**Kick-off: automatic film coverslipper for microscope slides**

Hospital pathology laboratories still cover many stained slides by hand, over open xylene. They want a benchtop machine that takes a basket of 20 slides, bonds cover film to each and returns them in a basket. The laboratories run the machines themselves and pay for repairs, so their technicians must be able to replace wearing parts with hand tools and ordinary spares.

**Output**
- 150 machines a year. Works cost about €7,000 each; tooling no more than €30,000 in total.
- 20 slides covered and within reach in 2 minutes.
- Stained baskets go in and finished ones come out with the machine closed.

**Consumables**
- Slides to ISO 8037, 76 × 26 × 1 mm.
- Resin-coated acetate film, 24 mm wide and 0.15 mm thick, in lengths of 50 to 60 mm. It comes on a core of 149 mm bore, 171 mm outside and 27 mm wide; a full roll is 206 mm across.
- Xylene activates the resin: 0.1 to 0.8 ml a slide, adjustable. One filling must last 500 slides at the highest dose.

**Place and supply**
- Closed, no more than 850 mm wide, 400 mm deep and 650 mm high. Hose and mains plug may use the bench behind it.
- No more than 75 kg, for two people to lift.
- 230 V, 120 W.

**Safety and environment**
- Everything near the slides gets wet with xylene or stands in its vapour.
- Air must enter at 0.3 m/s or more through every opening that a hand uses. Some rooms have an extraction hose with a 100 mm nipple (EN 1506); others have none.
- IEC 61010-1 applies. Nothing that moves within reach of a hand may push with more than 150 N.

The designer's answer:

**What twenty wet slides ask for**

Two minutes for 20 slides allows 6 s each, before any time for moving baskets. I aim for 3 s. A slide weighs 76 × 26 × 1 mm × 2.5 g/cm³ = 5 g, so 20 weigh 0.1 kg; with a wet basket I take 0.2 kg. These loads are tiny. The real load cases are a jam, a hand in the way and solvent on every surface.

**One upright plate between solvent and mains**

A horizontal deck with motors below would be easy to build on, but every drip would fall towards the motors. I stand a 10 mm aluminium plate upright, 120 mm behind the front. Slides, film and xylene stay in front; motors, controller and mains get the 170 mm behind. Track and film share one plane, 42 mm in front of the plate.

The same plate in steel would add about 18 kg and bring the machine to 83 kg, over the limit. Steel 6 mm thick would be light enough, but an M5 thread in its lower edge would leave 0.5 mm of wall. The plate stands on an 8 mm steel floor. Two corner posts, tied back to it, carry the doors.

The doors are 5 mm toughened glass, because xylene attacks acrylic and polycarbonate. FKM gaskets and nylon bushes keep the hinges' metal off the glass. The flow knob's hole is 30 mm wide and stands 10 mm from the glass's edge, as EN 12150-1 asks; a hole of 36 mm would leave only 7. The knob is 20 mm wide, so that the (30 − 20) / 2 = 5 mm round it covers the glass's tolerances.

**Baskets that sink as they empty**

The start basket stands on end, so its slides lie flat. The lowest goes first, and the basket drops 3.4 mm for each. After 200 mm it is in the open bay below. The receiving basket sinks along a 55° incline to the same bay, so nobody opens a door to fetch slides.

A belt lift would drop its basket when power fails, or need a brake. A Tr8x2 screw locks itself. A common 0.45 N m motor on that screw would push with over 500 N when stalled. I use a short 0.1 N m motor: 2π × 0.1 / 0.002 × 0.365 efficiency = 115 N. Basket and carriage need about 4 N plus friction. An MGN12 rail guides each lift, and steel posts stop it 0.8 mm beyond its travel. The finger under the basket is hinged, and folds up if it comes down on a hand.

**Moving a slide that wants to slip or cling**

A bar on a belt pushes each slide out: 108 mm at 150 mm/s takes 0.72 s each way. Stalled, its motor pulls with 0.45 / 0.00637 = 71 N.

A plain belt under a wet slide could slip and misplace the film. A stainless 04C chain with lugs can't. One turn of the 26-tooth sprocket moves it 26 × 6.35 = 165 mm, which is one lug and one slide. At 120°/s that takes 3 s. The motor drives through 20:60 teeth and gives 0.7 N m, or 27 N at the chain; a 5 g slide under a 1.5 N roller needs only a few newtons. The slide runs on two ribs 0.8 mm wide, so it doesn't cling.

**Metering, cutting and laying the film**

A 31 mm roller with an FKM tyre feeds the film. One turn is 97 mm, so a full motor step is 0.49 mm. An 18 N spring at half the arm's length pinches the film with 9 N; at a friction of 0.5 that grips with 4.5 N, against 12 × 0.25 × 75 / 86 = 2.6 N of drag from the reel's saddle when the roll is nearly empty. The motor gives 0.25 / 0.0155 = 16 N. Two 688 bearings carry the overhung shaft; the front one sees 9 × (1 + 22.5 / 24) = 17 N.

A guillotine would shear the whole width at once: 24 × 0.15 × 40 MPa = 144 N. A scissor blade cuts point by point, so a 25 N solenoid on a 31 mm tail can work it. Blade and anvil are hardened 420 stainless.

The laying nip is 42 mm beyond the blade. Even a 50 mm piece is therefore held before it is cut. A sprung saddle seats the film's core on two flanged rollers; pushed down 9 mm, it frees the core.

**Dosing xylene and drawing off vapour**

A bought pump gives 0.05 ml a stroke, 20 strokes a second, through PTFE tube to a needle valve and nozzle. A 500 ml bottle supplies it. A removable pan drains to a waste bottle, and rimmed trays catch drips beyond the pan's ends.

The bay, loading window and smaller openings add up to about 0.074 m². At 0.3 m/s they need 80 m³/h, and 188 m³/h with the right door open. The 120 mm fan is therefore bought for 200 m³/h against 150 Pa. It runs at full speed while a door is open, and at two thirds otherwise. It blows through a 50 mm carbon filter to a 100 mm socket; the filter is meant for rooms without a hose. At 80 m³/h the filter sees about 1 m/s and takes 20 Pa.

**One mould, and sheet and bar for the rest**

The cost aim decides the processes. Each machine has three baskets, 450 a year, each with 20 pairs of narrow grooves. They earn a mould in acetal, with draft and four slides for the outside. No other piece does: the screen housing, at 150 a year, is milled from a block.

Panels and trays are laser-cut and, where needed, folded, mostly with inner bend radii equal to their thickness. Panels are powder-coated steel; wet trays are passivated stainless. Track and lift brackets and the film lanes are milled aluminium, reached from few sides. Shafts, drive rollers and arm posts are turned stainless. The basket guides are milled acetal, on which a wet rim slides.

Motors, bearings, rails, belts, chain, pump, fan and 24 V supply are bought in common sizes, which also keeps repairs cheap.

**Wires that never bend, and the order of building**

All six motors and every sensor stand still, so no cable flexes. Reed switches at both doors cut power to the motors. Slit grommets close the leads' holes in the plate.

The plate goes on the floor first, then guides, lifts, trays, conveyor, film head and ejector. Fan and electrics follow, then the cabinet, and the glass doors last. In service the pan comes out through the bay on two thumb screws, the filter through a rear hatch, and each side panel on seven screws.

**The brief's targets, one by one**

The model that follows doesn't yet have the cutter's guard, the waste bottle's level sensor, the stronger fan or door latch and the xylene-resistant belt that I ask for below, and all of them hold up its release.

- **20 slides in 2 minutes:** met by calculation. 60 s of slides, about 7 s for the last to arrive and 5 s of descent make some 72 s.
- **Baskets in and out while closed:** met for stained baskets, 57 × 78 mm, through a window of 135 × 181 mm. Finished ones slide the last 67 mm into the bay down a 15° ramp by their own weight, which is to be tested. The empty receiving basket still goes in through the right door, which stops the motors.
- **Slides and film:** sizes met: the track is 26.6 mm wide, the film lane 24.3 mm. Length is counted in steps without an encoder, so its accuracy is to be tested.
- **Dose:** 0.1 to 0.8 ml is 2 to 16 strokes; delivery at the nozzle is to be tested.
- **500 slides a filling:** met; 500 / 0.8 = 625, less a little that the suction tube leaves.
- **Size:** met, at 734 × 323 × 563 mm of 850 × 400 × 650, over screw heads, grips, inlet and screen. Open doors reach about 350 mm beyond each side.
- **Mass:** met, at 65 of 75 kg.
- **230 V, 120 W:** not shown. In a run the fan takes 36 × (2/3)³ = 11 W, and pump, fan, lamps and screen together 27 W. The motors' rail is laid out for 24 × 4 = 96 W, which makes 123 W before the supply's losses: how far switching off idle motors lowers it has to be worked out. With a door open the fan takes 25 W more, but the motors are then off.
- **Inward air at 0.3 m/s:** missed with both doors open, which needs (0.05 + 2 × 0.1) × 0.3 × 3600 = 270 m³/h; a stronger fan, or a latch that keeps one door shut, must be added. Otherwise to be tested; some air also comes in from behind, through the lifts' slots. The open right doorway adds about 0.1 m², and (0.074 + 0.1) × 0.3 × 3600 = 188 m³/h. At 200 m³/h the filter takes at least 20 × 200 / 80 = 50 Pa, the fan's grille, with 9.1 m/s through its 61 cm², another 0.6 × 9.1² = 50 Pa, and the outlet, at 7.1 m/s, 0.6 × 7.1² = 30 Pa. That makes 130 Pa, under the 150 Pa that the fan's curve must show at this flow; a 12 W fan that moves 230 m³/h in free air would be too weak. At two thirds of its speed the fan gives 133 m³/h against 150 × 4 / 9 = 67 Pa, and the closed machine needs 80 m³/h against 20 + 8 + 5 = 33 Pa.
- **100 mm hose:** met, with a socket of 100 mm bore. For rooms without one, the filter's uptake of xylene and its life are still to be worked out.
- **150 N:** to be tested. The strongest drives, the lifts, stall at 115 N by calculation, but a well-greased screw pushes harder: above 150 / 314 = 0.48 efficiency it passes 150 N, so the lift motors need less current.
- **IEC 61010-1 as a whole:** not met until the cutter is guarded; the rest is to be tested. The loading window's edge is about 130 mm from the cutter, so fingers could reach it. A fixed guard, held by screws, must keep them off the blade; its room beside the film lane has to be worked out.
- **Xylene resistance:** to be tested. Most materials are chosen for it, but the ejector's belt is chloroprene rubber, which xylene swells, so a resistant one must be found.
- **Repair with hand tools:** screws and bought drives serve it; to be tested on a first machine. Blade and rubber-faced rollers are made to drawing, so the laboratories must be asked if our own spares will do.
- **Cost and tooling:** not costed; quotes are needed before release. The single mould, folded sheet and common drives serve them.

Two more weak spots stay open. The 100 ml waste bottle has no level sensor, and someone must watch it. Spilt xylene can catch fire, so the bottle needs a sensor, fit for xylene vapour, that stops the run while there is still room. Its kind has to be worked out: a float would hang 50 mm below the bottle's lip, but the pan leaves only 32 mm above the cap to lift it out, and a sensor outside the bottle must first show in a trial that it can tell xylene from air through the glass. There is no separate emergency stop; whether the lifts in the open bay call for one must be settled before release.

design.py (build123d, millimetres) builds the pieces and their assembly, and ends with product, the parts list, where each made piece names the folder of its shop programs. Its other words: bodies: what moves as one, the first standing still; joins: how the copies of a body hold; joints: a tree, each at 0 in the pose drawn; stops: copies that meet at the end of a range; loops: pins that close a linkage; couples: gears, screws, belts and cables; springs: their two ends; cables: drawn only; order: each copy with the way it comes from, and how far; show: about six seconds of the product at work; along: threaded on before the wire is fixed; bends: pressed aside as the other moves; carries: the load of its use; yearly: how many are made in a year; spec: the ratings, loads, sizes and flows of such a product; drives: what moves each axis; tools: tool points with their payload. Part 1 of 5:

FILE: design.py
"""Benchtop film coverslipper for baskets of 20 microscope slides."""

import functools
import math

from build123d import *


# ---------------------------------------------------------------- sizes
# Pieces on the main plate are built with x to the right, y up and z out of the plate's front face.

# Cabinet
WIDTH, DEPTH, HEIGHT = 730, 304, 545
MIDDLE = WIDTH / 2
SKIN = 2  # painted steel panels
TRAY = 1.5  # stainless sheet
SKIRT_Z, SILL_Z, BAND_Z = 15, 202, 508
TOP_RADIUS = 4
SIDE_PLAY = 0.5  # at each upright edge of a side panel, so that the coated top cover goes down over it
FOOT_H, FLOOR_T = 17, 8
FLOOR_Z = FOOT_H + FLOOR_T
REAR_Y = DEPTH - 2 * SKIN  # inner face of the rear panel
PLATE_Y, PLATE_T = 120, 10
BAY_X, BAY_Z, JAMB = 154, 139, 38
SILL_DEPTH, FLANGE = 26, 30
POST_W, POST_D, POST_Y = 18, 20, 17
POST_SCREW_X, TIE_Z = 12, 525
HINGE_Z = (261, 450)
FRONT_SCREW_Z = (50, 146, *HINGE_Z)
REAR_SCREW_Y, REAR_SCREW_Z = 285, (50, 254, 494)
SIDE_WINDOW = (89, 366, 60, 18)  # y, z, length, height
FEET = [(x, y) for y in (85, 262) for x in (50, WIDTH - 50)]
PLATE_FOOT_X = (40, 240, MIDDLE, 490, 690)
REAR_EDGE_X, TOP_SCREW_Z = (150, 580), 528

# Doors
GLASS_T, DOOR_GAP = 5, 2
DOOR_X = (3, MIDDLE - DOOR_GAP / 2)
LOAD_WINDOW = (188, 400, 135, 181, 12)  # x, z, width, height, radius
KNOB_HOLE = 30  # it stands 10 from the closing edge, twice the glass's thickness; hole and edge are polished before the pane is toughened
PANE_GASKET_T, PANE_GASKET_GAP, PANE_BUSH_D = 1, 0.8, 8  # no metal touches the glass
PIVOT_X, LEAF_T = 6.5, 8
PIVOT_Y = -LEAF_T / 2 - PANE_GASKET_GAP
LEAF_W, LEAF_H, KNUCKLE_H = 38, 50, 26
KNUCKLE_PITCH, LEAF_SCREW_X, LEAF_PITCH, PAD_T = 17, 30, 30, 3
HINGE_BORE, HINGE_PLUG_L, HINGE_THREAD = 4.03, 5, 6.3  # the pin slides in, and is held between two plugs
DOOR_SWING = 182.8  # the doors fold right back
GRIP_X, GRIP_Z, GRIP_L, GRIP_H, GRIP_T, GRIP_GAP, GRIP_PITCH = 239, 228, 243, 30, 8, 6, 180
CARBIDE_POINT = 140  # degrees: this drill's flat point leaves a wall behind the blind holes of leaf and grip
CATCH_X, CATCH_Y, CATCH_H, CATCH_PITCH = 270, 15, 14, 26

# Touchscreen
SCREEN_W, SCREEN_H, SCREEN_R, SCREEN_Z = 130, 113, 7, 506.5
SCREEN_FRONT, SCREEN_BACK, SCREEN_FACE = 8, -14, 4
DISPLAY_W, DISPLAY_H, DISPLAY_UP = 125, 88, 10
ROCKER_DOWN = 46.5
ROCKER_WALL, ROCKER_RELIEF_W = 2.5, 30  # a snap-in rocker 21 x 15 latches behind a wall of 2 to 3
SCREEN_SCREWS = [(x, y) for x in (-59, 59) for y in (-50.5, 50.5)]
BRACKET_W, BRACKET_TOP, BRACKET_PITCH, SCREEN_LEAD_Z = 170, HEIGHT - SKIN, 70, 520
COVER_STUDS = [(MIDDLE + x, 60) for x in (-70, 70)]

# Slides (ISO 8037) and baskets
SLIDE_L, SLIDE_W, SLIDE_T = 76, 26, 1
SLOTS, SLOT_PITCH, SLOT_W = 20, 3.4, 1.8
BASKET_L, BASKET_W, BASKET_H, BASKET_FLOOR, BASKET_END = 78, 32, 57, 3, 1.3
RIM_W, RIM_T, BAND_FROM, DRAFT = 37, 3, 29, 0.5
RIM_PROUD = (RIM_W - BASKET_W) / 2
MOUTH_W, MOUTH_L, MOUTH_BEVEL = 2.3, 29, 0.4  # a slot's funnel in the rim
OPENINGS, STRIP_H = [(4.2, 1.5), (2.4, 2.8)], 6  # each opening is a recess and a slit: width, depth
SLOT_X = [(k - (SLOTS - 1) / 2) * SLOT_PITCH for k in range(SLOTS)]
DONE_X = 388  # the finished basket in the bay

# Track: film and slides share one centre plane
TRACK, TRACK_Z, TRACK_W = 42, 266, 26.6
TRACK_Y = PLATE_Y - TRACK
RAIL_X, RAIL_L, RAIL_W, RAIL_H, RAIL_LIP, RAIL_GAP = 404, 304, 10, 16, 2, 16
BRACKET_X, TRACK_BRACKET_W, TRACK_BRACKET_H = (RAIL_X - 82, RAIL_X + 82), 20, 14
RAIL_Z = TRACK_Z + RAIL_LIP - RAIL_H
COVER_X, COVER_Z, COVER_OUT = (237, 711), (241, 267), 68
RAIL_FLARE, RAIL_FLARE_L, RAIL_LEAD_IN = 2.5, 14, 3
RIB_W, RIB_H = 0.8, 1.2  # on rails and chute a wet slide runs on two ribs, and doesn't cling
RAIL_DRAIN_X = (-50, 0, 50)  # the relief beside each rail's rib drains into the pan
RIB_END_X = RAIL_X + RAIL_L / 2 - RAIL_LEAD_IN  # the slide tips over this edge, which lies in line with the chute
CHUTE_GAP, CHUTE_L, INCLINE = 11.5, 42, 35
CHUTE_NOTCH = (25, 15)  # start and width: the floor is open under the sensor, and drains
CHUTE_Y, CHUTE_W, CHUTE_FLARE, CHUTE_FLARE_L, HORN_W, HORN_END = (-8, 4), 27, 3, 48, 5, 62
TRACK_SENSOR_AT, SENSOR_BLOCK_H, CHUTE_SENSOR_AT = (265, 276.5), 8, (32, 42)
SLIDE_EYE, SLIDE_SENSOR_END = TRACK - 5.7, 41  # the slide sensors look down between chain and rail, and through the chute's notch

# Conveyor: 04C chain (ISO 606), one lug to each turn of the sprocket
CHAIN_PITCH, TEETH, SPAN_LINKS, FIRST_LUG = 6.35, 26, 39, 15
SPROCKET_R = CHAIN_PITCH / 2 / math.sin(math.pi / TEETH)
IDLER_X, CHAIN_GUIDE_T, CHAIN_PLATE_R = 280, 4, 2.9
SPROCKET_Z = RAIL_Z + CHAIN_GUIDE_T + CHAIN_PLATE_R - SPROCKET_R  # the chain rides on its guide
LUG_BITE = 1.5  # a lug takes the slide's whole edge, and the sprung pressure roller rides over it
IDLER_PILOT_D, IDLER_PILOT_L, IDLER_SLOT_DEPTH, IDLER_TAKE_UP = 10, 3.5, 4, 4.5  # the idler's post is set along a milled slot, which keeps its height
LUG_R = TRACK_Z + LUG_BITE - SPROCKET_Z
LUG_SENSOR_R, LUG_SENSOR_ANGLE, LUG_SENSOR_OUT = 31.8, -70, 33  # it sees each lug where the sprocket holds the chain
SPAN = SPAN_LINKS * CHAIN_PITCH
GT2, SMALL_TEETH, LARGE_TEETH, BELT_W, BELT_T = 2, 20, 60, 6, 1
SMALL_R, LARGE_R = (round(n * GT2 / math.pi / 2 - 0.254, 2) for n in (SMALL_TEETH, LARGE_TEETH))
REDUCTION_SPAN, REDUCTION_TILT, REDUCTION_PLANE = 68.8, 15, -29.5
KNOB_D, KNOB_L, KNOB_OUT = 25, 14, 72

# NEMA 17 motors, spindles with 688 bearings, MGN12 rails
MOTOR_W, MOTOR_L, MOTOR_PITCH, MOTOR_PILOT, MOTOR_SHAFT = 42.3, 40, 31, 22, 24
MOTOR_HOLES = [(x * MOTOR_PITCH / 2, y * MOTOR_PITCH / 2) for x in (-1, 1) for y in (-1, 1)]
SHAFT_D, BEARING_D, BEARING_W = 8, 16, 5
NOSE_D, NOSE_OUT, PILOT_D, HOUSING_D, MOTOR_BACK = 22, 22, 26, 50, -46
ROLLER_SEAT, CONVEYOR_SEAT, COLLAR_T, COUPLING_L = -7, -15, 2.5, 25
COUPLING_SCREWS = [(6.25, -4), (6.25, 4 - COUPLING_L)]  # its two clamp screws: off the axis, and along it
MGN_W, MGN_H, MGN_PITCH, CARRIAGE_H = 12, 8, 25, 13
MOTOR_THREAD, CARRIAGE_THREAD = 4.5, 3.5  # depths of their M3 holes
CARRIAGE_HOLES = [(x, y) for x in (-7.5, 7.5) for y in (-10, 10)]
SENSOR_L = 50

# Lifts, measured from the top of the finger
LIFT_TRAVEL, LIFT_LEAD, LIFT_SIDE, LIFT_BACK = 200, 2, -26, -40
LIFT_RAIL_L, LIFT_RAIL_TOP, LIFT_RAIL_SCREWS = 240, 26, (0, 3, 4, 6, 8, 9)
BLOCK_Y, LIFT_BRACKET_Y, LIFT_BRACKET_T, LIFT_BRACKET_SCREWS = (-7, 19), 33, 10, (-22, 3)
BLOCK_H, CARRIAGE_Y = BLOCK_Y[1] - BLOCK_Y[0], sum(BLOCK_Y) / 2
FINGER_W, FINGER_T, FINGER_OUT, FINGER_TAIL = 16, 6, (45, 56), -50
FINGER_PIVOT, FINGER_PIN_L, FINGER_FOLD = -28, 22, 67  # a finger that comes down on a hand folds up
NUT_PITCH, LIFT_SENSOR = 16, (2, -38)
LIFT_MOTOR_L = 22  # a short motor of 0.1 N m: stalled, its screw pushes with 115 N, under the 150 N of IEC 61010-1
LIFT_STOP_X, LIFT_OVERRUN = LIFT_SIDE - 19.5, 0.8  # the block meets a post before it reaches its switch or the rail's end
START_X, START_FINGER = 170, 34  # the start basket's bottom; the finger lies under its centre of mass, full or empty
START_Z = TRACK_Z + SLOT_W / 2 - SLOT_X[0] - BASKET_L / 2
RECEIVER_X, RECEIVER_Z, RECEIVER_FINGER = 677, 209, 24
GUIDE_X, GUIDE_L, GUIDE_PLAY, GUIDE_SCREWS = (44, 80.5), 230, 0.5, [(69, y) for y in (-100, 0, 100)]
GUIDE_T = TRACK - BASKET_W / 2 - GUIDE_PLAY
LEAD_IN, LEAD_IN_ANGLE, GROOVE_FLARE, GROOVE_FLARE_L = 4.5, 30, 4, 18
FRONT_GUIDE_OUT, FRONT_GUIDE_T = TRACK + BASKET_W / 2 + GUIDE_PLAY, 8.5
GUIDE_POSTS, BASKET_SENSOR_SCREWS, BASKET_SENSOR_T = [(-6.5, -64), (-6.5, 39)], [(-6.5, 0), (6.5, 0)], 5
START_WINDOW, RECEIVER_WINDOW = (BASKET_H - RIM_T / 2, 65), (RIM_T / 2 - BASKET_H, -18)  # a sensor looks through each at the basket's rim
SHIELD_SCREWS, SHIELD_SCREW_OUT = (25, 85), 12

# Discharge: the full basket hangs by its rim in two grooves, which turn it from the incline onto a ramp
LEDGE_X, LEDGE_TOP, LEDGE_W, LEDGE_NOSE, LEDGE_R = RIM_T - BASKET_H + 0.3, -2, 10, 2.5, 60
GROOVE_W, GROOVE_END_X, TURN_Y, TURN, LIP_TOP, LIP_R = RIM_T + 2 * GUIDE_PLAY, 492, -108, 25, -36, 400
EXIT_FLARE, EXIT_FLARE_L = 8, 60  # degrees, length: the lip opens where the ramp lifts the basket's nose
RECEIVER_GUIDE_TOP, RECEIVER_GUIDE_SCREWS = 85, [(-68, 60), (-68, -50), (-98, -168)]
CHEEK_X, CHEEK_Z, CHEEK_POSTS = (-70, 18), (58, 165), [(10, -72), (-2, -175), (-112, -141)]
CHANNEL_END, CHANNEL_FLANGE, CHANNEL_SCREWS = -100, (-60, 48), [(13, 35), (13, -45)]
RAMP_X, RAMP_Y, RAMP_LEGS = 432, (62, 100), [(67, 15), (35, 30)]  # length and slope of each leg

# Ejector
EJECTOR_X, EJECTOR_Z, EJECTOR_STROKE = 46, 264, 108
EJECTOR_RAIL_X, EJECTOR_RAIL_L, EJECTOR_RAIL_SCREWS = 100, 150, (0, 2, 3, 5)
PULLEY_X, PULLEY_Z, EJECTOR_SPAN, EJECTOR_PLANE = 25, 236, 150, 8
ARM_W, ARM_T, BAR_SEAT, BAR_W, BAR_T, BAR_PITCH = 22, 7, -1, 10, 5, 12
CLAMP_Y = PULLEY_Z + SMALL_R - EJECTOR_Z
SHELF_X, SHELF_Z, SHELF_SCREWS = (22, 155), 290, [(36, 304), (141, 304)]
GUARD_X, GUARD_Z, GUARD_SCREWS = (22, 130), 243, [(60, 200), (115, 200)]

# Film head; the lane is measured from the film's last touch on the feed roller
FILM_W, FILM_T, LANE_W, LANE_SLOPE, GUIDE_SLOPE = 24, 0.15, 24.3, 40, 7
FEED_X, FEED_Z, FEED_D, LAYING_D, LAYING_AT = 348, 348, 31, 24, 82
ROLLER_FROM, HUB_FROM, SHAFT_END = 28, 58, 68
TYRE_SEAT, TYRE_W = 27, 27  # the feed roller's rubber face, behind its bright flange
LANE_FLOOR, LANE_TOP, LANE_OUT, LANE_COVER_T = -0.3, 0.4, 58, 1
UPPER_LANE, LOWER_LANE, ANVIL_T = (8, 37), (47.5, 70), 2.9
LOWER_LANE_TOP, LOWER_LANE_W, UPPER_LEAD_IN, LOWER_LEAD_IN = 1, 24.8, 4.7, 2.5
UPPER_LANE_FOOT, LOWER_LANE_FOOT = -14, -7
LANE_SCREWS, LANE_DOWEL = [(12.5, -7), (22.5, -7)], (31, -10.5)
LANE_PLATE_SCREWS, LANE_PLATE_HOLE = [(22, -3.5), (32, -3.5), (52, -3.5), (62, -3.5)], (43.5, -2)
ANVIL_SCREWS, ANVIL_HORN, ANVIL_TAIL = [(-8.5, 32), (-8.5, 44)], (22, 29.5), -9.5
SENSOR_PITCH, SENSOR_SCREW_OUT, SENSOR_T, FILM_SENSOR_END = 8, 22, 6, 56
SENSOR_LEAD, EDGE_LEAD = (6, 8), (33, 10)
UPPER_COVER_AT, FILM_SENSOR_AT = 27, 47
EDGE_SENSOR_AT, SIGHT_HOLE = 59, 7  # beyond the blade it sees each piece come and go; the floor is open under both film sensors
CUT_Y, CUT_OUT, CUT_SWING, BLADE_T, LEVER_T = -5, 8, 13, 0.9, 5
CUT_X = UPPER_LANE[1] + ANVIL_T + 0.02
BLADE_SCREWS, TAIL, RIDE_SCREW, RIDE_SCREW_L = [(26, 14), (42, 14)], (-31, 3.5), (-14, 1.5), 6
SOLENOID_X, SOLENOID_Y, SOLENOID_BACK, SOLENOID_SCREWS = CUT_X + BLADE_T + LEVER_T / 2, 22, -23, (30, 50)
PLUNGER_PIN_Y = CUT_Y + Vector(*TAIL).rotate(Axis.Z, CUT_SWING).Y
CUTTER_SPRING_L, CUTTER_COIL, WAVE_T = 18.5, (12.4, 0.8), 0.8
CUTTER_STOP_Y, STOP_POST_L = -20.84, 26
FILM_GUIDE_X, FILM_GUIDE_TOP, FILM_GUIDE_FOOT, FILM_GUIDE_SCREWS = (22, 73), 2.5, -13, [(32, -6), (62, -6)]
SPOOL_D, AXLE_D = 15, 7
SPOOLS = [(94, -SPOOL_D / 2), (29, SPOOL_D / 2 + FILM_T)]

# Sprung arms: feed pinch, laying pinch, pressure roller
PINCH_D, CORE_D, ARM_L, YOKE_W, YOKE_FROM, YOKE_TO, CHEEK = 14, 10, 30, 10, 24, 60, 4
FEED_PINCH_ANGLE, FEED_ARM_ANGLE, LAYING_ARM_ANGLE, PRESSURE_X = 215, -48, 30, 424
SPRING_AT, SPRING_SPAN, SPRING_OUT, SPRING_ANGLES = 15, 32, 6.5, (100, 68, 90)
PINCH_COIL, PRESSURE_COIL = (7, 1), (6.5, 0.6)  # outside, wire; they pull with 18 N and 3 N
PIN_D, PIN_L, PIN_NECK, PIN_PRESS, BOSS_FROM = 5, 26, 9.5, 0.03, 10.5
ARM_PIVOT_D, ARM_LIFT = 6, 4
STOP_OPEN, STOP_SHUT = 1.05, (0.75, 0.75, 0.35)  # room for an arm's pin in its stop hole, each way; the roller moves twice as far

# Reel
REEL_X, REEL_Z, RING_BORE, RING_D, RING_W, ROLL_D = 560, 400, 149, 171, 27, 188
REEL_ROLLER_D, REEL_FLANGE_D, REEL_ROLLER_ANGLE, SPOOL_END = 19, 31, 35, 59
SADDLE_W, SADDLE_OUT, SADDLE_SCREWS = 45, 52, [(-12, 29), (12, 29)]
SADDLE_TRAVEL, SADDLE_RISE, SADDLE_SHOULDER, SADDLE_PLAY = 9, 1.5, 3, 0.2  # it is pushed down to change the roll
TEE_W, TEE_Y, TEE_R, TEE_SCREWS = 14, (23.5, 59), 3, [(0, 30), (0, 52)]  # the saddle's guide
TEE_HEAD_W, TEE_HEAD_FROM, TEE_HEAD_OUT = 22, 42, (42, 50)
SADDLE_COIL, SADDLE_SPRING_L, SADDLE_SPRING_OUT = (9, 0.9), 32, 23.5  # it pushes with 12 N
SADDLE_SPRING_Y = TEE_Y[1] + SADDLE_TRAVEL - SADDLE_SPRING_L

# Xylene: all of it stays in front of the main plate, where the fan draws, and away from the mains
SUPPLY_AT, WASTE_AT, PORT_PITCH = (98, 60), (282, 58), 13
VALVE_X, VALVE_Z, VALVE_W, VALVE_OUT, VALVE_SCREWS = 339, 289, 16, 52, [(0, -10), (0, 10)]
STEM_D, FLOW_KNOB_D, KNOB_PROUD = 10, 20, 6
VALVE_INLET, FITTING_D, FITTING_L = (-18, 0, 6), 9, 10
PUMP_AT, PUMP_HEAD, PUMP_BASE_T, PUMP_PORT_PITCH, PUMP_SCREWS = (255, 529), 24, 3, 12, [(-60, 0), (17, 0)]  # behind the top band
TUBE_D, TUBE_PITCH, TUBE_X, TUBE_CLIP_Z, TUBE_CLIP_SCREW = 4.4, 20, 283, (440, 350), (-9, 0)
PAN_X, PAN_Z, PAN_H, DRAIN_X, DRAIN_DROP = (269, 533), 169, 12, 345, 6  # well under the chain's slack run
PAN_EAR_L, PAN_EAR_T, PAN_SCREW_X = 17, 5, (PAN_X[0] - 10, PAN_X[1] + 10)
SPLASH_SCREW_X, SPLASH_TOP = (352, 412), 235

# Bay
EMPTY_X, EMPTY_SCREWS = (158, 252), [(175, 22), (232, 22)]
MAT_X, MAT_SCREWS = (253, 313), [(283, 95), (283, 110)]
DONE_TRAY_X, DONE_SCREW, WALL_SEAM = (314, 574), (326, 20), (400, 104)
FENCE_X, FENCE_Y, FENCE_SCREWS = (441, 574), 36, [(515, 47), (560, 47)]
# Beyond both ends of the drip pan a rimmed tray lies under the wet path: supply bottle and start basket; chute and receiving basket
CATCH_TRAY_X, CATCH_TRAY_L, CATCH_TRAY_Y, CATCH_RIM, CATCH_BACK = (146, 600), 217, 62, 7, 19
CATCH_TRAY_SCREWS = [(x, 13) for x in (-80, 80)]
DRAIN_SLOTS, DRAIN_SLOT_PITCH, DRAIN_SLOT_AT = 9, 9, 20  # across the empty tray's slope

# Air and electrics behind the main plate
FAN_X, FAN_Z, FAN_W, FAN_T = 380, 100, 120, 38
FAN_HOLES = [(x, y) for x in (-52.5, 52.5) for y in (-52.5, 52.5)]
DUCT_W, DUCT_H, FILTER_L, EXHAUST_D, EXHAUST_L = 166, 138, 50, 100, 40
GASKET_W, GASKET_T, GASKET_GAP = 6, 4, 2.8
DUCT_SCREWS = [(FAN_X + x, y) for x in (-DUCT_W / 2 - 12, DUCT_W / 2 + 12) for y in (155, 275)]
HATCH_POSTS = [(FAN_X + x, FAN_Z) for x in (-68, 68)]  # they hold the filter against its stops, with a plenum behind it
FILTER_Y = DEPTH - SKIN - FRONT_GUIDE_OUT - 0.1 - FILTER_L
FILTER_STOPS = [(FAN_X + x, FILTER_Y - 3.6) for x in (-50, 50)]
HATCH_SCREWS = [(FAN_X + x, z) for x in (-DUCT_W / 2 - 10, DUCT_W / 2 + 10) for z in (50, 155)]
INLET_AT, INLET_PITCH, EARTH_AT, EARTH_STUD = (70, 110), 40, (140, 270), (125, 150)
SUPPLY_BOX_AT, SUPPLY_BOX_SCREWS = (75, 450), [(0, -39), (0, 39)]
BOARD_AT, BOARD_W, BOARD_H, BOARD_T, STANDOFF = (600, 470), 190, 100, 1.6, 10
BOARD_HOLES = [(x, y) for x in (-90, -30, 30, 90) for y in (-45, 45)]
LAMP_X, LAMP_Z, LAMP_L = (108, 530), 520, 150
TRUNK_Z, RISER_X, DROP_X, LOW_Z, MAINS_CLIP = 426, 308, 560, 184, (92, 322)  # runs of the harness
LEVEL_CLIPS, UPRIGHT_CLIPS = [(467, 424), (433, 393), (375, 441), (365, 428)], [(RISER_X, 372), (RISER_X, 340), (715, 342), (DROP_X, 290), MAINS_CLIP]
CLIPS = LEVEL_CLIPS + UPRIGHT_CLIPS
LEAD_HOLE, LEAD_BORE, SCREEN_HOLE, SCREEN_BORE = 12, 3.5, 15, 5.5  # the plugs pass the holes, and slit grommets close them
LAMP_LEADS, PUMP_LEAD = [(LAMP_X[0] + 60, LAMP_Z - 32), (LAMP_X[1] - 60, LAMP_Z - 32)], (PUMP_AT[0] - 40, 494)
DOOR_LEADS, FAN_LEAD = [(260, 194), (DROP_X, 200)], (FAN_X + 40, 155)
BASKET_LEAD, RECEIVER_LEAD = (262, START_Z + START_WINDOW[1]), (32, RECEIVER_WINDOW[1])

# Plugs on the controller board
MOTOR_PLUG_Y, FIELD_PLUG_Y, PLUG_H = -37, 37, 10
PLUGS = {name: (66 - 26 * k, MOTOR_PLUG_Y) for k, name in enumerate(("ejector", "start lift", "film feed", "laying roller", "conveyor", "receiver lift"))}
PLUGS |= {name: (20 - 11.5 * k, FIELD_PLUG_Y) for k, name in enumerate((
    "ejector home", "start home", "start basket", "track", "film edge", "film present", "lug", "chute", "receiver home", "receiving basket"))}
PLUGS |= {name: (77 - 11 * k, FIELD_PLUG_Y) for k, name in enumerate(("left lamp", "right lamp", "pump", "cutter", "fan"))}
PLUGS |= {"supply": (86, 20), "left door": (-87, -9), "right door": (-87, -20), "screen": (-84, 12)}

# ISO metric threads: pitch and clearance hole
PITCH, CLEAR = {3: 0.5, 4: 0.7, 5: 0.8, 6: 1, 8: 1}, {3: 3.4, 4: 4.5, 5: 5.5}
PRESS = 0.02  # interference of pins
BEARING_BORE, BEARING_JOURNAL = BEARING_D + 0.01, SHAFT_D + 0.005  # H7 and k5 (ISO 286): only the ring that turns is tight

# ---------------------------------------------------------------- places
UP, DOWN, RIGHT, LEFT, AHEAD, BEHIND = (0, 0, 1), (0, 0, -1), (1, 0, 0), (-1, 0, 0), (0, 1, 0), (0, -1, 0)
FLIP = Rot(0, 180, 0)
CUT = Mode.SUBTRACT
ON_Z = (Align.CENTER, Align.CENTER, Align.MIN)


def polar(r, degrees):
    return r * math.cos(math.radians(degrees)), r * math.sin(math.radians(degrees))


def front(x, z, angle=0, out=0):
    """A place on the main plate's front face."""
    return Pos(x, PLATE_Y - out, z) * Rot(90, 0, 0) * Rot(0, 0, angle)


def spots(place, points, z=0, turn=Location()):
    return [place * Pos(*p[:2], p[2] if len(p) > 2 else z) * turn for p in points]


def from_behind(place, points, grip=0):
    """Screws whose heads bear grip behind the main plate."""
    return spots(place, points, -PLATE_T - grip, FLIP)


def toward(way):
    """Turns z to the way given: a screw's head points there."""
    return Plane((0, 0, 0), z_dir=way).location


def on_plate(places):
    return [(p.position.X, p.position.Z) for p in places]


def rail_holes(length):
    count = int((length - 10) // MGN_PITCH) + 1
    return [(k - (count - 1) / 2) * MGN_PITCH for k in range(count)]


def both_sides(points):
    return [q for x, *rest in points for q in ((x, *rest), (WIDTH - x, *rest))]


def every(groups):
    return [place for places in groups.values() for place in places]


WORLD, PLATE = Location(), front(0, 0)
FEED = front(FEED_X, FEED_Z)
LANE = FEED * Rot(0, 0, -LANE_SLOPE) * Pos(0, -FEED_D / 2)
FILM_GUIDE = FEED * Rot(0, 0, GUIDE_SLOPE) * Pos(0, FEED_D / 2)
LAYING = LANE * Pos(LAYING_AT, LAYING_D / 2) * Rot(0, 0, LANE_SLOPE)
CONVEYOR, IDLER = front(IDLER_X + SPAN, SPROCKET_Z), front(IDLER_X, SPROCKET_Z)
CONVEYOR_MOTOR = CONVEYOR * Rot(0, 0, REDUCTION_TILT) * Pos(-REDUCTION_SPAN, 0)
SPINDLES, SEATS = [FEED, LAYING, CONVEYOR], [ROLLER_SEAT, ROLLER_SEAT, CONVEYOR_SEAT]
PINCHES = [FEED * Pos(*polar((FEED_D + PINCH_D) / 2 + FILM_T, FEED_PINCH_ANGLE)) * Rot(0, 0, FEED_ARM_ANGLE),
           LANE * Pos(LAYING_AT, -PINCH_D / 2) * Rot(0, 0, LAYING_ARM_ANGLE),
           front(PRESSURE_X, TRACK_Z + SLIDE_T + PINCH_D / 2, 180)]
ARMS = [p * Pos(-ARM_L, 0) for p in PINCHES]
ARM_SPRINGS = [a * Pos(SPRING_AT, 0) * Rot(0, 0, angle) for a, angle in zip(ARMS, SPRING_ANGLES)]
ANCHORS = [s * Pos(SPRING_SPAN, 0) for s in ARM_SPRINGS]
ALONG_LANE = Rot(0, -90, 0)  # x out of the plate, y square to the film's face, z up the lane
CUTTER = LANE * Pos(CUT_X, CUT_Y, CUT_OUT) * ALONG_LANE * Rot(0, 0, CUT_SWING)
SOLENOID = LANE * Pos(SOLENOID_X, SOLENOID_Y, SOLENOID_BACK)
PLUNGER = LANE * Pos(SOLENOID_X, PLUNGER_PIN_Y, SOLENOID_BACK)
CUTTER_STOP = LANE * Pos(SOLENOID_X, CUTTER_STOP_Y)
FILM_SENSORS = [LANE * Pos(EDGE_SENSOR_AT, LOWER_LANE_TOP + LANE_COVER_T), FILM_GUIDE * Pos(FILM_SENSOR_AT, FILM_GUIDE_TOP)]
REEL = front(REEL_X, REEL_Z)
REEL_ROLLERS = spots(REEL, [polar((RING_BORE - REEL_ROLLER_D) / 2, 270 + s * REEL_ROLLER_ANGLE) for s in (-1, 1)])
GUIDE_SPOOLS = spots(FILM_GUIDE, SPOOLS)
START, RECEIVER = front(START_X, START_Z), front(RECEIVER_X, RECEIVER_Z, -INCLINE)
LIFTS = [START * Pos(START_FINGER, 0), RECEIVER * Pos(-RECEIVER_FINGER, 0)]
LIFT_RAILS = [p * Pos(LIFT_SIDE, LIFT_RAIL_TOP - LIFT_RAIL_L / 2, -PLATE_T) * Rot(0, 0, 90) * FLIP for p in LIFTS]
LIFT_CARRIAGES = [p * Pos(LIFT_SIDE, CARRIAGE_Y, -PLATE_T) * Rot(0, 0, 90) * FLIP for p in LIFTS]
LIFT_MOTORS = [p * Pos(LIFT_SIDE, LIFT_BRACKET_Y + LIFT_BRACKET_T, LIFT_BACK) * Rot(90, 0, 0) * Rot(0, 0, 180) for p in LIFTS]
LIFT_NUTS = [p * Pos(LIFT_SIDE, BLOCK_Y[1], LIFT_BACK) * Rot(-90, 0, 0) for p in LIFTS]
LIFT_STOPS = [p * Pos(LIFT_STOP_X, y) for p in LIFTS for y in (BLOCK_Y[1] + LIFT_OVERRUN + CORE_D / 2, BLOCK_Y[0] - LIFT_TRAVEL - LIFT_OVERRUN - CORE_D / 2)]
STOP_POSTS = [CUTTER_STOP, *LIFT_STOPS]
FINGER_HINGES = [p * Pos(0, -FINGER_T / 2, FINGER_PIVOT) * toward(LEFT) for p in LIFTS]
START_GUIDE, BASKET_SENSORS = START * Pos(0, 5), [START * Pos(*START_WINDOW), RECEIVER * Pos(*RECEIVER_WINDOW)]
POST_PLACES = [*spots(START, GUIDE_POSTS), *spots(RECEIVER, CHEEK_POSTS)]
BASKETS = [START * Pos(0, BASKET_L / 2, TRACK) * Plane((0, 0, 0), AHEAD, RIGHT).location,
           RECEIVER * Pos(0, BASKET_L / 2, TRACK) * Plane((0, 0, 0), AHEAD, LEFT).location,
           Pos(DONE_X, TRACK_Y, FLOOR_Z + TRAY)]
EJECTOR, EJECTOR_RAIL = front(EJECTOR_X, EJECTOR_Z), front(EJECTOR_RAIL_X, EJECTOR_Z)
EJECTOR_MOTOR, EJECTOR_IDLER = front(PULLEY_X, PULLEY_Z), front(PULLEY_X + EJECTOR_SPAN, PULLEY_Z)
MOTORS = [*[p * Pos(0, 0, MOTOR_BACK) for p in (FEED, LAYING, CONVEYOR_MOTOR)], EJECTOR_MOTOR * Pos(0, 0, -PLATE_T)]
TRACK_BRACKETS = [front(x, RAIL_Z) for x in BRACKET_X]
RAILS = [Pos(RAIL_X, TRACK_Y, RAIL_Z) * Rot(0, 0, a) for a in (0, 180)]
CHUTE, VALVE, FAN = front(RIB_END_X, TRACK_Z, -INCLINE) * Pos(CHUTE_GAP, 0), front(VALVE_X, VALVE_Z), front(FAN_X, FAN_Z)
CHUTE_SCREWS, CHUTE_COVER_SCREW = [(10, -3.5), (32, -3.5)], (18, -3)
COVER_SCREWS = [*spots(CHUTE, [CHUTE_COVER_SCREW]), *[b * Pos(0, -5) for b in TRACK_BRACKETS]]
SLIDE_SENSORS = [front(*TRACK_SENSOR_AT), CHUTE * Pos(*CHUTE_SENSOR_AT)]
SENSOR_BLOCK_SCREWS = [(x, -SENSOR_BLOCK_H / 2) for x in (-5, 5)]
SCREEN = front(MIDDLE, SCREEN_Z, out=PLATE_Y)
BOARD = front(*BOARD_AT, out=-PLATE_T - STANDOFF) * FLIP
SUPPLY_BOX = front(*SUPPLY_BOX_AT, out=-PLATE_T) * FLIP * Rot(0, 0, 180)  # upright, with its terminals down
PUMP, TUBE_CLIPS = front(*PUMP_AT), [front(TUBE_X, z) for z in TUBE_CLIP_Z]
POSTS = [Pos(0, POST_Y, 0), Pos(WIDTH, POST_Y, 0) * Rot(0, 0, 180)]
HINGES = [*[Pos(PIVOT_X, PIVOT_Y, z) for z in HINGE_Z], *[Pos(WIDTH - PIVOT_X, PIVOT_Y, z) * FLIP for z in HINGE_Z]]
GRIPS = [Pos(x, -GRIP_GAP, z) * Rot(90, 0, 0) for x, z in both_sides([(GRIP_X, GRIP_Z)])]
GRIP_SCREWS = [(-GRIP_PITCH / 2, 0), (GRIP_PITCH / 2, 0)]
CATCHES = [Pos(*p) for p in both_sides([(CATCH_X, CATCH_Y, SILL_Z)])]
CATCH_SCREWS = [(-CATCH_PITCH / 2, 0), (CATCH_PITCH / 2, 0)]
LAMPS, LAMP_SCREWS = [front(x, LAMP_Z) for x in LAMP_X], [(-LAMP_L / 2 + 5, 0), (LAMP_L / 2 - 5, 0)]
PLATE_SENSORS = [front(EJECTOR_X + 9, PULLEY_Z + 10, out=3), CONVEYOR * Pos(*polar(LUG_SENSOR_R, LUG_SENSOR_ANGLE), LUG_SENSOR_OUT)]
SENSORS = [*[p * Pos(LIFT_SENSOR[0], BLOCK_Y[1] + 1.5, LIFT_SENSOR[1]) * Rot(90, 0, 0) for p in LIFTS], *PLATE_SENSORS]
BRACKET_SCREWS = [(MIDDLE + s * BRACKET_PITCH / 2, SCREEN_LEAD_Z) for s in (-1, 1)]
BRACKET_FIXINGS = [(MIDDLE + s * (BRACKET_W / 2 - 9), SCREEN_LEAD_Z) for s in (-1, 1)]

# Screws through the main plate, by the kind of hole that they take
sunk_from_behind = {
    "lane": from_behind(LANE, LANE_SCREWS), "film guide": from_behind(FILM_GUIDE, FILM_GUIDE_SCREWS), "chute": from_behind(CHUTE, CHUTE_SCREWS),
    "saddle": from_behind(REEL, TEE_SCREWS), "sensor blocks": [s for p in SLIDE_SENSORS for s in from_behind(p, SENSOR_BLOCK_SCREWS)],
    "tie rods": from_behind(PLATE, both_sides([(POST_SCREW_X, TIE_Z)])),
    "track": [s for p in TRACK_BRACKETS for s in from_behind(p, [(x, -TRACK_BRACKET_H / 2) for x in (-5, 5)])],
    "guides": [*from_behind(START_GUIDE, GUIDE_SCREWS), *from_behind(RECEIVER, RECEIVER_GUIDE_SCREWS), *from_behind(PLATE, on_plate(POST_PLACES))],
    "axles": from_behind(PLATE, on_plate([*ARMS, *REEL_ROLLERS, *GUIDE_SPOOLS]))}
spindle_screws = [s for p in (FEED, LAYING, CONVEYOR_MOTOR) for s in spots(p, MOTOR_HOLES)]
rail_screws = [*[s for p in LIFT_RAILS for s in spots(p, [(rail_holes(LIFT_RAIL_L)[k], 0) for k in LIFT_RAIL_SCREWS], 3.5)],
               *spots(EJECTOR_RAIL, [(rail_holes(EJECTOR_RAIL_L)[k], 0) for k in EJECTOR_RAIL_SCREWS], 3.5)]
lift_bracket_screws = [s for p in LIFTS for s in spots(p, [(x, LIFT_BRACKET_Y + LIFT_BRACKET_T / 2) for x in LIFT_BRACKET_SCREWS])]
solenoid_screws = spots(LANE, [(SOLENOID_X, y) for y in SOLENOID_SCREWS])
sheet_screws = {"shelf": spots(PLATE, SHELF_SCREWS, SKIN), "screen": spots(PLATE, BRACKET_FIXINGS, SKIN), "guard": spots(PLATE, GUARD_SCREWS, TRAY), "channel": spots(RECEIVER, CHANNEL_SCREWS, TRAY),
                "catch trays": [s for x in CATCH_TRAY_X for s in spots(front(x, FLOOR_Z), CATCH_TRAY_SCREWS, TRAY)]}
pan_screws = spots(PLATE, [(x, PAN_Z + PAN_H / 2) for x in PAN_SCREW_X], PAN_EAR_T)
lamp_screws = [s for p in LAMPS for s in spots(p, LAMP_SCREWS, 2)]
tube_clip_screws = [p * Pos(*TUBE_CLIP_SCREW, 2) for p in TUBE_CLIPS]
supply_screws = spots(front(*SUPPLY_BOX_AT), SUPPLY_BOX_SCREWS)
lead_holes = [LANE * Pos(*EDGE_LEAD), *[s * Pos(*SENSOR_LEAD) for s in (FILM_SENSORS[1], *SLIDE_SENSORS)], *spots(PLATE, [*LAMP_LEADS, PUMP_LEAD, *DOOR_LEADS, BASKET_LEAD]), RECEIVER * Pos(*RECEIVER_LEAD)]
floor_screws = {"trays": spots(WORLD, [*EMPTY_SCREWS, *MAT_SCREWS, DONE_SCREW], FLOOR_Z + TRAY), "fence": spots(WORLD, FENCE_SCREWS, FLOOR_Z + 2 * TRAY), "duct": spots(WORLD, DUCT_SCREWS, FLOOR_Z + TRAY)}
floor_bolts = [*[(x, PLATE_Y + PLATE_T / 2) for x in PLATE_FOOT_X], *both_sides([(POST_SCREW_X, POST_Y)])]
top_screws = [(x, TOP_SCREW_Z) for x in (60, MIDDLE, WIDTH - 60)]
inlet_screws = [(INLET_AT[0] + s * INLET_PITCH / 2, INLET_AT[1]) for s in (-1, 1)]


# ---------------------------------------------------------------- features
def block(x, y, z, mode=Mode.ADD):
    with Locations((min(x), min(y), min(z))):
        Box(abs(x[1] - x[0]), abs(y[1] - y[0]), abs(z[1] - z[0]), align=Align.MIN, mode=mode)


def rods(d, length, points, way=UP, mode=Mode.ADD):
    """Cylinders that start at the points and run the way given."""
    with Locations(*[Pos(*p) * toward(way) for p in points]):
        Cylinder(d / 2, length, align=ON_Z, mode=mode)


def holes(d, depth, points, way=UP, blind=False, tip=118):
    """Drilled holes; a blind one ends in the drill's point."""
    rods(d, depth, points, way, CUT)
    if blind:
        with Locations(*[Pos(*p) * toward(way) * Pos(0, 0, depth) for p in points]):
            Cone(d / 2, 0, d / 2 / math.tan(math.radians(tip / 2)), align=ON_Z, mode=CUT)


def tapped(size, depth, points, way=UP, blind=True):
    """Threads at their major diameter; the tap drill of a blind one goes two pitches further."""
    holes(size, depth, points, way)
    if blind:
        holes(size - PITCH[size], depth + 2 * PITCH[size], points, way, True)


def sunk(size, depth, points, way=UP):
    """Clearance holes, countersunk for ISO 10642."""
    holes(CLEAR[size], depth, points, way)
    with Locations(*[Pos(*p) * toward(way) for p in points]):
        Cone(1.12 * size, 0.12 * size, size, align=ON_Z, mode=CUT)


def at_z(points, z):
    return [(x, y, z) for x, y in points]


def outline(points, plane=Plane.XY, radius=0):
    """A polygon; a third number rounds that corner, and radius rounds the others."""
    with BuildSketch(plane) as sketch:
        corners = [p[:2] for p in points]
        turn = sum(a[0] * b[1] - a[1] * b[0] for a, b in zip(corners, corners[1:] + corners[:1]))
        Polygon(*(corners if turn > 0 else corners[::-1]), align=None)
        for x, y, r in ((*p, radius)[:3] for p in points):
            if r:
                fillet(sketch.vertices().sort_by_distance((x, y, 0))[0], r)
    return sketch.sketch


def rounded(x, y, radius, plane=Plane.XY):
    return outline([(x[0], y[0]), (x[1], y[0]), (x[1], y[1]), (x[0], y[1])], plane, radius)


def slots(length, width, points, plane=Plane.XY, angle=0):
    with BuildSketch(plane) as sketch:
        with Locations(*points):
            SlotOverall(length, width, rotation=angle)
    return sketch.sketch


def folded(path, t, plane, radius=None):
    """The section of a bent sheet: path is one face, and the metal lies to its left. The inner radius is t unless given."""
    radius, points = radius or t, [Vector(*p) for p in path]
    ways = [(b - a).normalized() for a, b in zip(points, points[1:])]
    lefts = [Vector(-w.Y, w.X) for w in ways]
    near, far = [], []
    for k, p in enumerate(points):
        a, b = lefts[max(k - 1, 0)], lefts[min(k, len(lefts) - 1)]
        q, turn = p + (a + b) * (t / (1 + a.dot(b))), a.cross(b).Z
        inner, outer = (radius, radius + t) if abs(turn) > 1e-6 else (0, 0)
        near.append((p.X, p.Y, outer if turn > 0 else inner))
        far.append((q.X, q.Y, inner if turn > 0 else outer))
    return outline(near + far[::-1], plane)


def across_x(x):
    """A sketch plane with y and z as its axes."""
    return Plane.YZ.offset(x)


def across_y(y):
    """A sketch plane with x and z as its axes; it looks toward -y."""
    return Plane.XZ.offset(-y)


def turned(start, outside, inside=None, edge=0.3):
    """Half the section of a turned piece. Steps are (diameter, z at which it ends); outer corners are chamfered."""
    def side(steps):
        return [p for (d, end), begin in zip(steps, [start, *(s[1] for s in steps)]) for p in (Vector(d / 2, begin), Vector(d / 2, end))]

    corners, points = side(outside) + side(inside or [(0, outside[-1][1])])[::-1], []
    for a, p, b in zip(corners[-1:] + corners, corners, corners[1:] + corners[:1]):
        if edge and p.X and (p - a).cross(b - p).Z > 0 and min((p - a).length, (b - p).length) > 2.2 * edge:
            points += [p + (a - p).normalized() * edge, p + (b - p).normalized() * edge]
        else:
            points.append(p)
    return outline([(p.X, p.Y) for p in points], Plane.XZ)


# ---------------------------------------------------------------- cabinet
def make_floor_plate():
    edge, notch = 2 * SKIN + 0.5, BAY_X + 1
    half = [(edge, REAR_Y, 3), (edge, SKIN + 0.5, 3), (notch - 9, SKIN + 0.5, 1), (notch - 9, JAMB + 4, 4), (notch, JAMB + 4, 4), (notch, 0, 1)]
    with BuildPart() as part:
        extrude(outline(half + [(WIDTH - x, y, r) for x, y, r in half[::-1]], Plane.XY.offset(FOOT_H)), FLOOR_T)
        holes(CLEAR[5], FLOOR_T, at_z(floor_bolts, FOOT_H))
        tapped(6, FLOOR_T, at_z(FEET, FOOT_H), blind=False)
        tapped(4, FLOOR_T, at_z([*((p.position.X, p.position.Y) for p in every(floor_screws)), *FILTER_STOPS, EARTH_AT], FOOT_H), blind=False)
        tapped(4, 9.5, [(x, REAR_Y, FOOT_H + FLOOR_T / 2) for x in REAR_EDGE_X], BEHIND)
    return part.part


def make_main_plate():
    back = -PLATE_T

    def through(places):
        return at_z(on_plate(places), back)

    with BuildPart() as part:
        block((4, WIDTH - 4), (FLOOR_Z, HEIGHT - SKIN), (back, 0))
        # Pilots of the spindles
        holes(PILOT_D, PLATE_T, through(SPINDLES))
        # Ways for the lift fingers, and for the tails of cutter and anvil
        for lift in LIFTS:
            extrude(rounded((-FINGER_W / 2 - 1, FINGER_W / 2 + 1), (-LIFT_TRAVEL - FINGER_T - 4, 4), 4.5, Plane(PLATE.inverse() * lift)), back, mode=CUT)
        extrude(rounded((UPPER_LANE[1] - 1, SOLENOID_X + 4), (CUT_Y - 10, CUT_Y + 8.5), 2.8, Plane(PLATE.inverse() * LANE)), back, mode=CUT)
        # Slots that tension the chain and both belts
        for d, depth in ((CLEAR[5], PLATE_T), (IDLER_PILOT_D + 0.05, IDLER_SLOT_DEPTH)):
            extrude(slots(d + IDLER_TAKE_UP, d, on_plate([IDLER])), -depth, mode=CUT)
        extrude(slots(6, CLEAR[3], MOTOR_HOLES, Plane(PLATE.inverse() * CONVEYOR_MOTOR)), back, mode=CUT)
        for d, places in ((MOTOR_PILOT + 0.2, [(0, 0)]), (CLEAR[3], MOTOR_HOLES)):
            extrude(slots(d + 3, d, [(PULLEY_X + x + 0.5, PULLEY_Z + y) for x, y in places]), back, mode=CUT)
        # Grille in front of the fan
        for y in range(-48, 49, 16):
            extrude(slots(2 * round(math.sqrt(56**2 - y * y)), 10, [(FAN_X, FAN_Z + y)]), back, mode=CUT)
        sunk(4, PLATE_T, through(every(sunk_from_behind)))
        sunk(3, PLATE_T, through(spots(VALVE, VALVE_SCREWS)))
        sunk(4, PLATE_T, at_z(on_plate(STOP_POSTS), 0), DOWN)
        holes(CLEAR[3], PLATE_T, through([*spindle_screws[:8], *solenoid_screws, *supply_screws, *spots(PLATE, CLIPS)]))
        holes(CLEAR[4], PLATE_T, through(lift_bracket_screws))
        for arm_place, shut in zip(ARMS, STOP_SHUT):
            holes(PIN_D + STOP_OPEN + shut, PLATE_T, through([arm_place * Pos(SPRING_AT, (shut - STOP_OPEN) / 2)]))
        holes(PIN_D - PIN_PRESS, PLATE_T, through(ANCHORS))
        holes(3 - PRESS, PLATE_T, through([LANE * Pos(*LANE_DOWEL)]))
        holes(LEAD_HOLE, PLATE_T, through(lead_holes))
        holes(SCREEN_HOLE, PLATE_T, [(MIDDLE, SCREEN_LEAD_Z, back)])
        tapped(3, PLATE_T, through([*rail_screws, *lamp_screws, *tube_clip_screws, *spots(CONVEYOR, MOTOR_HOLES), *spots(BOARD, BOARD_HOLES)]), blind=False)
        tapped(4, PLATE_T, through([*every(sheet_screws), *pan_screws, *spots(FAN, FAN_HOLES), *spots(PUMP, PUMP_SCREWS)]), blind=False)
        tapped(5, PLATE_T, through([EJECTOR_IDLER]), blind=False)
        tapped(8, PLATE_T, through(PLATE_SENSORS), blind=False)  # M8 x 1
        tapped(5, 14, [(x, FLOOR_Z, back / 2) for x in PLATE_FOOT_X], AHEAD)
    return part.part


def make_corner_post():
    with BuildPart() as part:
        block((SKIN, SKIN + POST_W), (-POST_D / 2, POST_D / 2), (FLOOR_Z, HEIGHT - SKIN))
        block((SKIN, 2 * SKIN), (-POST_D / 2, POST_D / 2), (FLOOR_Z, SILL_Z), CUT)  # rebate for the lower front's flange
        tapped(4, POST_W, [(SKIN, 0, z) for z in FRONT_SCREW_Z], RIGHT, blind=False)
        holes(CLEAR[3], POST_D, [(PIVOT_X, -POST_D / 2, z + s * KNUCKLE_PITCH / 2) for z in HINGE_Z for s in (-1, 1)], AHEAD)
        holes(CLEAR[4], POST_D, [(POST_SCREW_X, -POST_D / 2, TIE_Z)], AHEAD)
        tapped(5, 14, [(POST_SCREW_X, 0, FLOOR_Z)])
    return part.part


def spacer_post(length):
    """A round post with an M4 thread in each end."""
    with BuildPart() as part:
        revolve(turned(0, [(10, length)]), Axis.Z)
        tapped(4, 11.5, [(0, 0, 0)])
        tapped(4, 11.5, [(0, 0, length)], DOWN)
    return part.part


def make_tie_rod():
    return spacer_post(PLATE_Y - POST_Y - POST_D / 2)


def side_panel(window):
    near, far, top = SKIN + SIDE_PLAY, DEPTH - SKIN - SIDE_PLAY, HEIGHT - SKIN
    with BuildPart() as part:
        extrude(outline([(near, SKIRT_Z, 1), (far, SKIRT_Z, 1), (far, top, TOP_RADIUS), (near, top, TOP_RADIUS)], Plane.YZ), SKIN)
        holes(CLEAR[4], SKIN, [*[(0, POST_Y, z) for z in FRONT_SCREW_Z], *[(0, REAR_SCREW_Y, z) for z in REAR_SCREW_Z]], RIGHT)
        if window:
            y, z, length, height = SIDE_WINDOW
            extrude(rounded((y - length / 2, y + length / 2), (z - height / 2, z + height / 2), 4, Plane.YZ), SKIN, mode=CUT)
    return part.part


def make_left_side():
    return side_panel(False)


def make_right_side():
    return side_panel(True)

def make_top_cover():
    with BuildPart() as part:
        extrude(folded([(DEPTH, TOP_SCREW_Z - 8), (DEPTH, HEIGHT), (0, HEIGHT), (0, BAND_Z)], SKIN, Plane.YZ, TOP_RADIUS), WIDTH)
        block((MIDDLE - SCREEN_W / 2 - 0.5, MIDDLE + SCREEN_W / 2 + 0.5), (0, SKIN - SCREEN_BACK + 0.5), (BAND_Z, HEIGHT), CUT)
        holes(CLEAR[4], SKIN, [(x, DEPTH, z) for x, z in top_screws], BEHIND)
        holes(4, SKIN, at_z(COVER_STUDS, HEIGHT), DOWN)
    return part.part


def make_lower_front():
    bend, wall = 2 * SKIN, SKIN + POST_W + 1
    with BuildPart() as part:
        extrude(folded([(SKIN, FLANGE), (SKIN, 0), (WIDTH - SKIN, 0), (WIDTH - SKIN, FLANGE)], SKIN, Plane.XY.offset(SKIRT_Z)), SILL_Z - bend - 1 - SKIRT_Z)
        extrude(folded([(SILL_DEPTH, SILL_Z), (0, SILL_Z), (0, SILL_Z - 10)], SKIN, across_x(SKIN + bend + 1)), WIDTH - 2 * (SKIN + bend + 1))
        for x in ((0, wall), (WIDTH - wall, WIDTH)):
            block(x, (bend + 2, SILL_DEPTH), (SILL_Z - SKIN, SILL_Z), CUT)  # the sill clears the corner posts
        # The bay, with a jamb folded in at each side
        block((BAY_X - bend - 1, WIDTH - BAY_X + bend + 1), (0, SKIN), (SKIRT_Z, BAY_Z), CUT)
        for jamb in ([(BAY_X - 10, 0), (BAY_X, 0), (BAY_X, JAMB)], [(WIDTH - BAY_X, JAMB), (WIDTH - BAY_X, 0), (WIDTH - BAY_X + 10, 0)]):
            extrude(folded(jamb, SKIN, Plane.XY.offset(SKIRT_Z)), BAY_Z - SKIN - SKIRT_Z)
        holes(CLEAR[4], SKIN, [(x, POST_Y, z) for x in (SKIN, WIDTH - 2 * SKIN) for z in FRONT_SCREW_Z[:2]], RIGHT)
        holes(4.2, SKIN, [p.position for c in CATCHES for p in spots(c, CATCH_SCREWS)], DOWN)
    return part.part


def make_rear_panel():
    face, back = DEPTH - SKIN, across_y(DEPTH - SKIN)
    with BuildPart() as part:
        extrude(folded([(WIDTH - SKIN, face - FLANGE), (WIDTH - SKIN, face), (SKIN, face), (SKIN, face - FLANGE)], SKIN, Plane.XY.offset(SKIRT_Z)), HEIGHT - SKIN - TOP_RADIUS - SKIRT_Z)
        # Openings for the filter, the mains inlet and cooling air
        extrude(rounded((FAN_X - DUCT_W / 2, FAN_X + DUCT_W / 2), (FLOOR_Z, FLOOR_Z + DUCT_H), 1, back), SKIN, mode=CUT)
        extrude(rounded((INLET_AT[0] - 14, INLET_AT[0] + 14), (INLET_AT[1] - 24, INLET_AT[1] + 24), 2, back), SKIN, mode=CUT)
        extrude(slots(40, 4, [(x + 10 * k, z) for x, z in ((120, 90), (500, 470)) for k in range(14)], back, 90), SKIN, mode=CUT)
        holes(5.4, SKIN, [(x, face, z) for x, z in (*HATCH_SCREWS, *top_screws)], BEHIND)
        holes(5.4, SKIN, [(x, REAR_SCREW_Y, z) for x in (SKIN, WIDTH - 2 * SKIN) for z in REAR_SCREW_Z], RIGHT)
        holes(4.2, SKIN, [(x, face, z) for x, z in inlet_screws], BEHIND)
        holes(CLEAR[4], SKIN, [*[(x, face, FOOT_H + FLOOR_T / 2) for x in REAR_EDGE_X], (EARTH_STUD[0], face, EARTH_STUD[1])], BEHIND)
    return part.part


def make_filter_duct():
    x, foot = DUCT_W / 2 + TRAY, DUCT_W / 2 + 20
    top = DUCT_H + TRAY
    with BuildPart() as part:
        extrude(folded([(foot, TRAY), (x, TRAY), (x, top), (-x, top), (-x, TRAY), (-foot, TRAY)], TRAY, across_y(REAR_Y - 0.5)), REAR_Y - 0.5 - PLATE_Y - PLATE_T - GASKET_GAP)
        holes(CLEAR[4], TRAY, [(p - FAN_X, y, 0) for p, y in DUCT_SCREWS])
        holes(LEAD_HOLE, TRAY, [(FAN_LEAD[0] - FAN_X, FAN_LEAD[1], DUCT_H)])
    return part.part


def make_filter_hatch():
    with BuildPart() as part:
        extrude(rounded((-DUCT_W / 2 - 20, DUCT_W / 2 + 20), (SKIRT_Z + 2 - FAN_Z, 76), 5), SKIN)
        holes(EXHAUST_D, SKIN, [(0, 0, 0)])
        holes(CLEAR[4], SKIN, [(x - FAN_X, z - FAN_Z, 0) for x, z in (*HATCH_SCREWS, *HATCH_POSTS)])
    return part.part


def make_exhaust_socket():
    """Welded inside the hatch: takes a 100 mm duct nipple (EN 1506)."""
    with BuildPart() as part:
        revolve(turned(0, [(EXHAUST_D + 2 * SKIN, EXHAUST_L)], [(EXHAUST_D, EXHAUST_L)], 0), Axis.Z)
    return part.part


# ---------------------------------------------------------------- doors and screen
def make_hinge_knuckle():
    """The leaf swings round its nose, and meets its side only when the door is folded right back."""
    r, back = LEAF_T / 2, POST_Y - POST_D / 2 - PIVOT_Y
    with BuildPart() as part:
        block((-r, r), (0, back), (-KNUCKLE_H / 2, KNUCKLE_H / 2))
        rods(LEAF_T, KNUCKLE_H, [(0, 0, -KNUCKLE_H / 2)])
        holes(4.05, KNUCKLE_H, [(0, 0, -KNUCKLE_H / 2)])
        tapped(3, 6, [(0, back, s * KNUCKLE_PITCH / 2) for s in (-1, 1)], BEHIND)
    return part.part
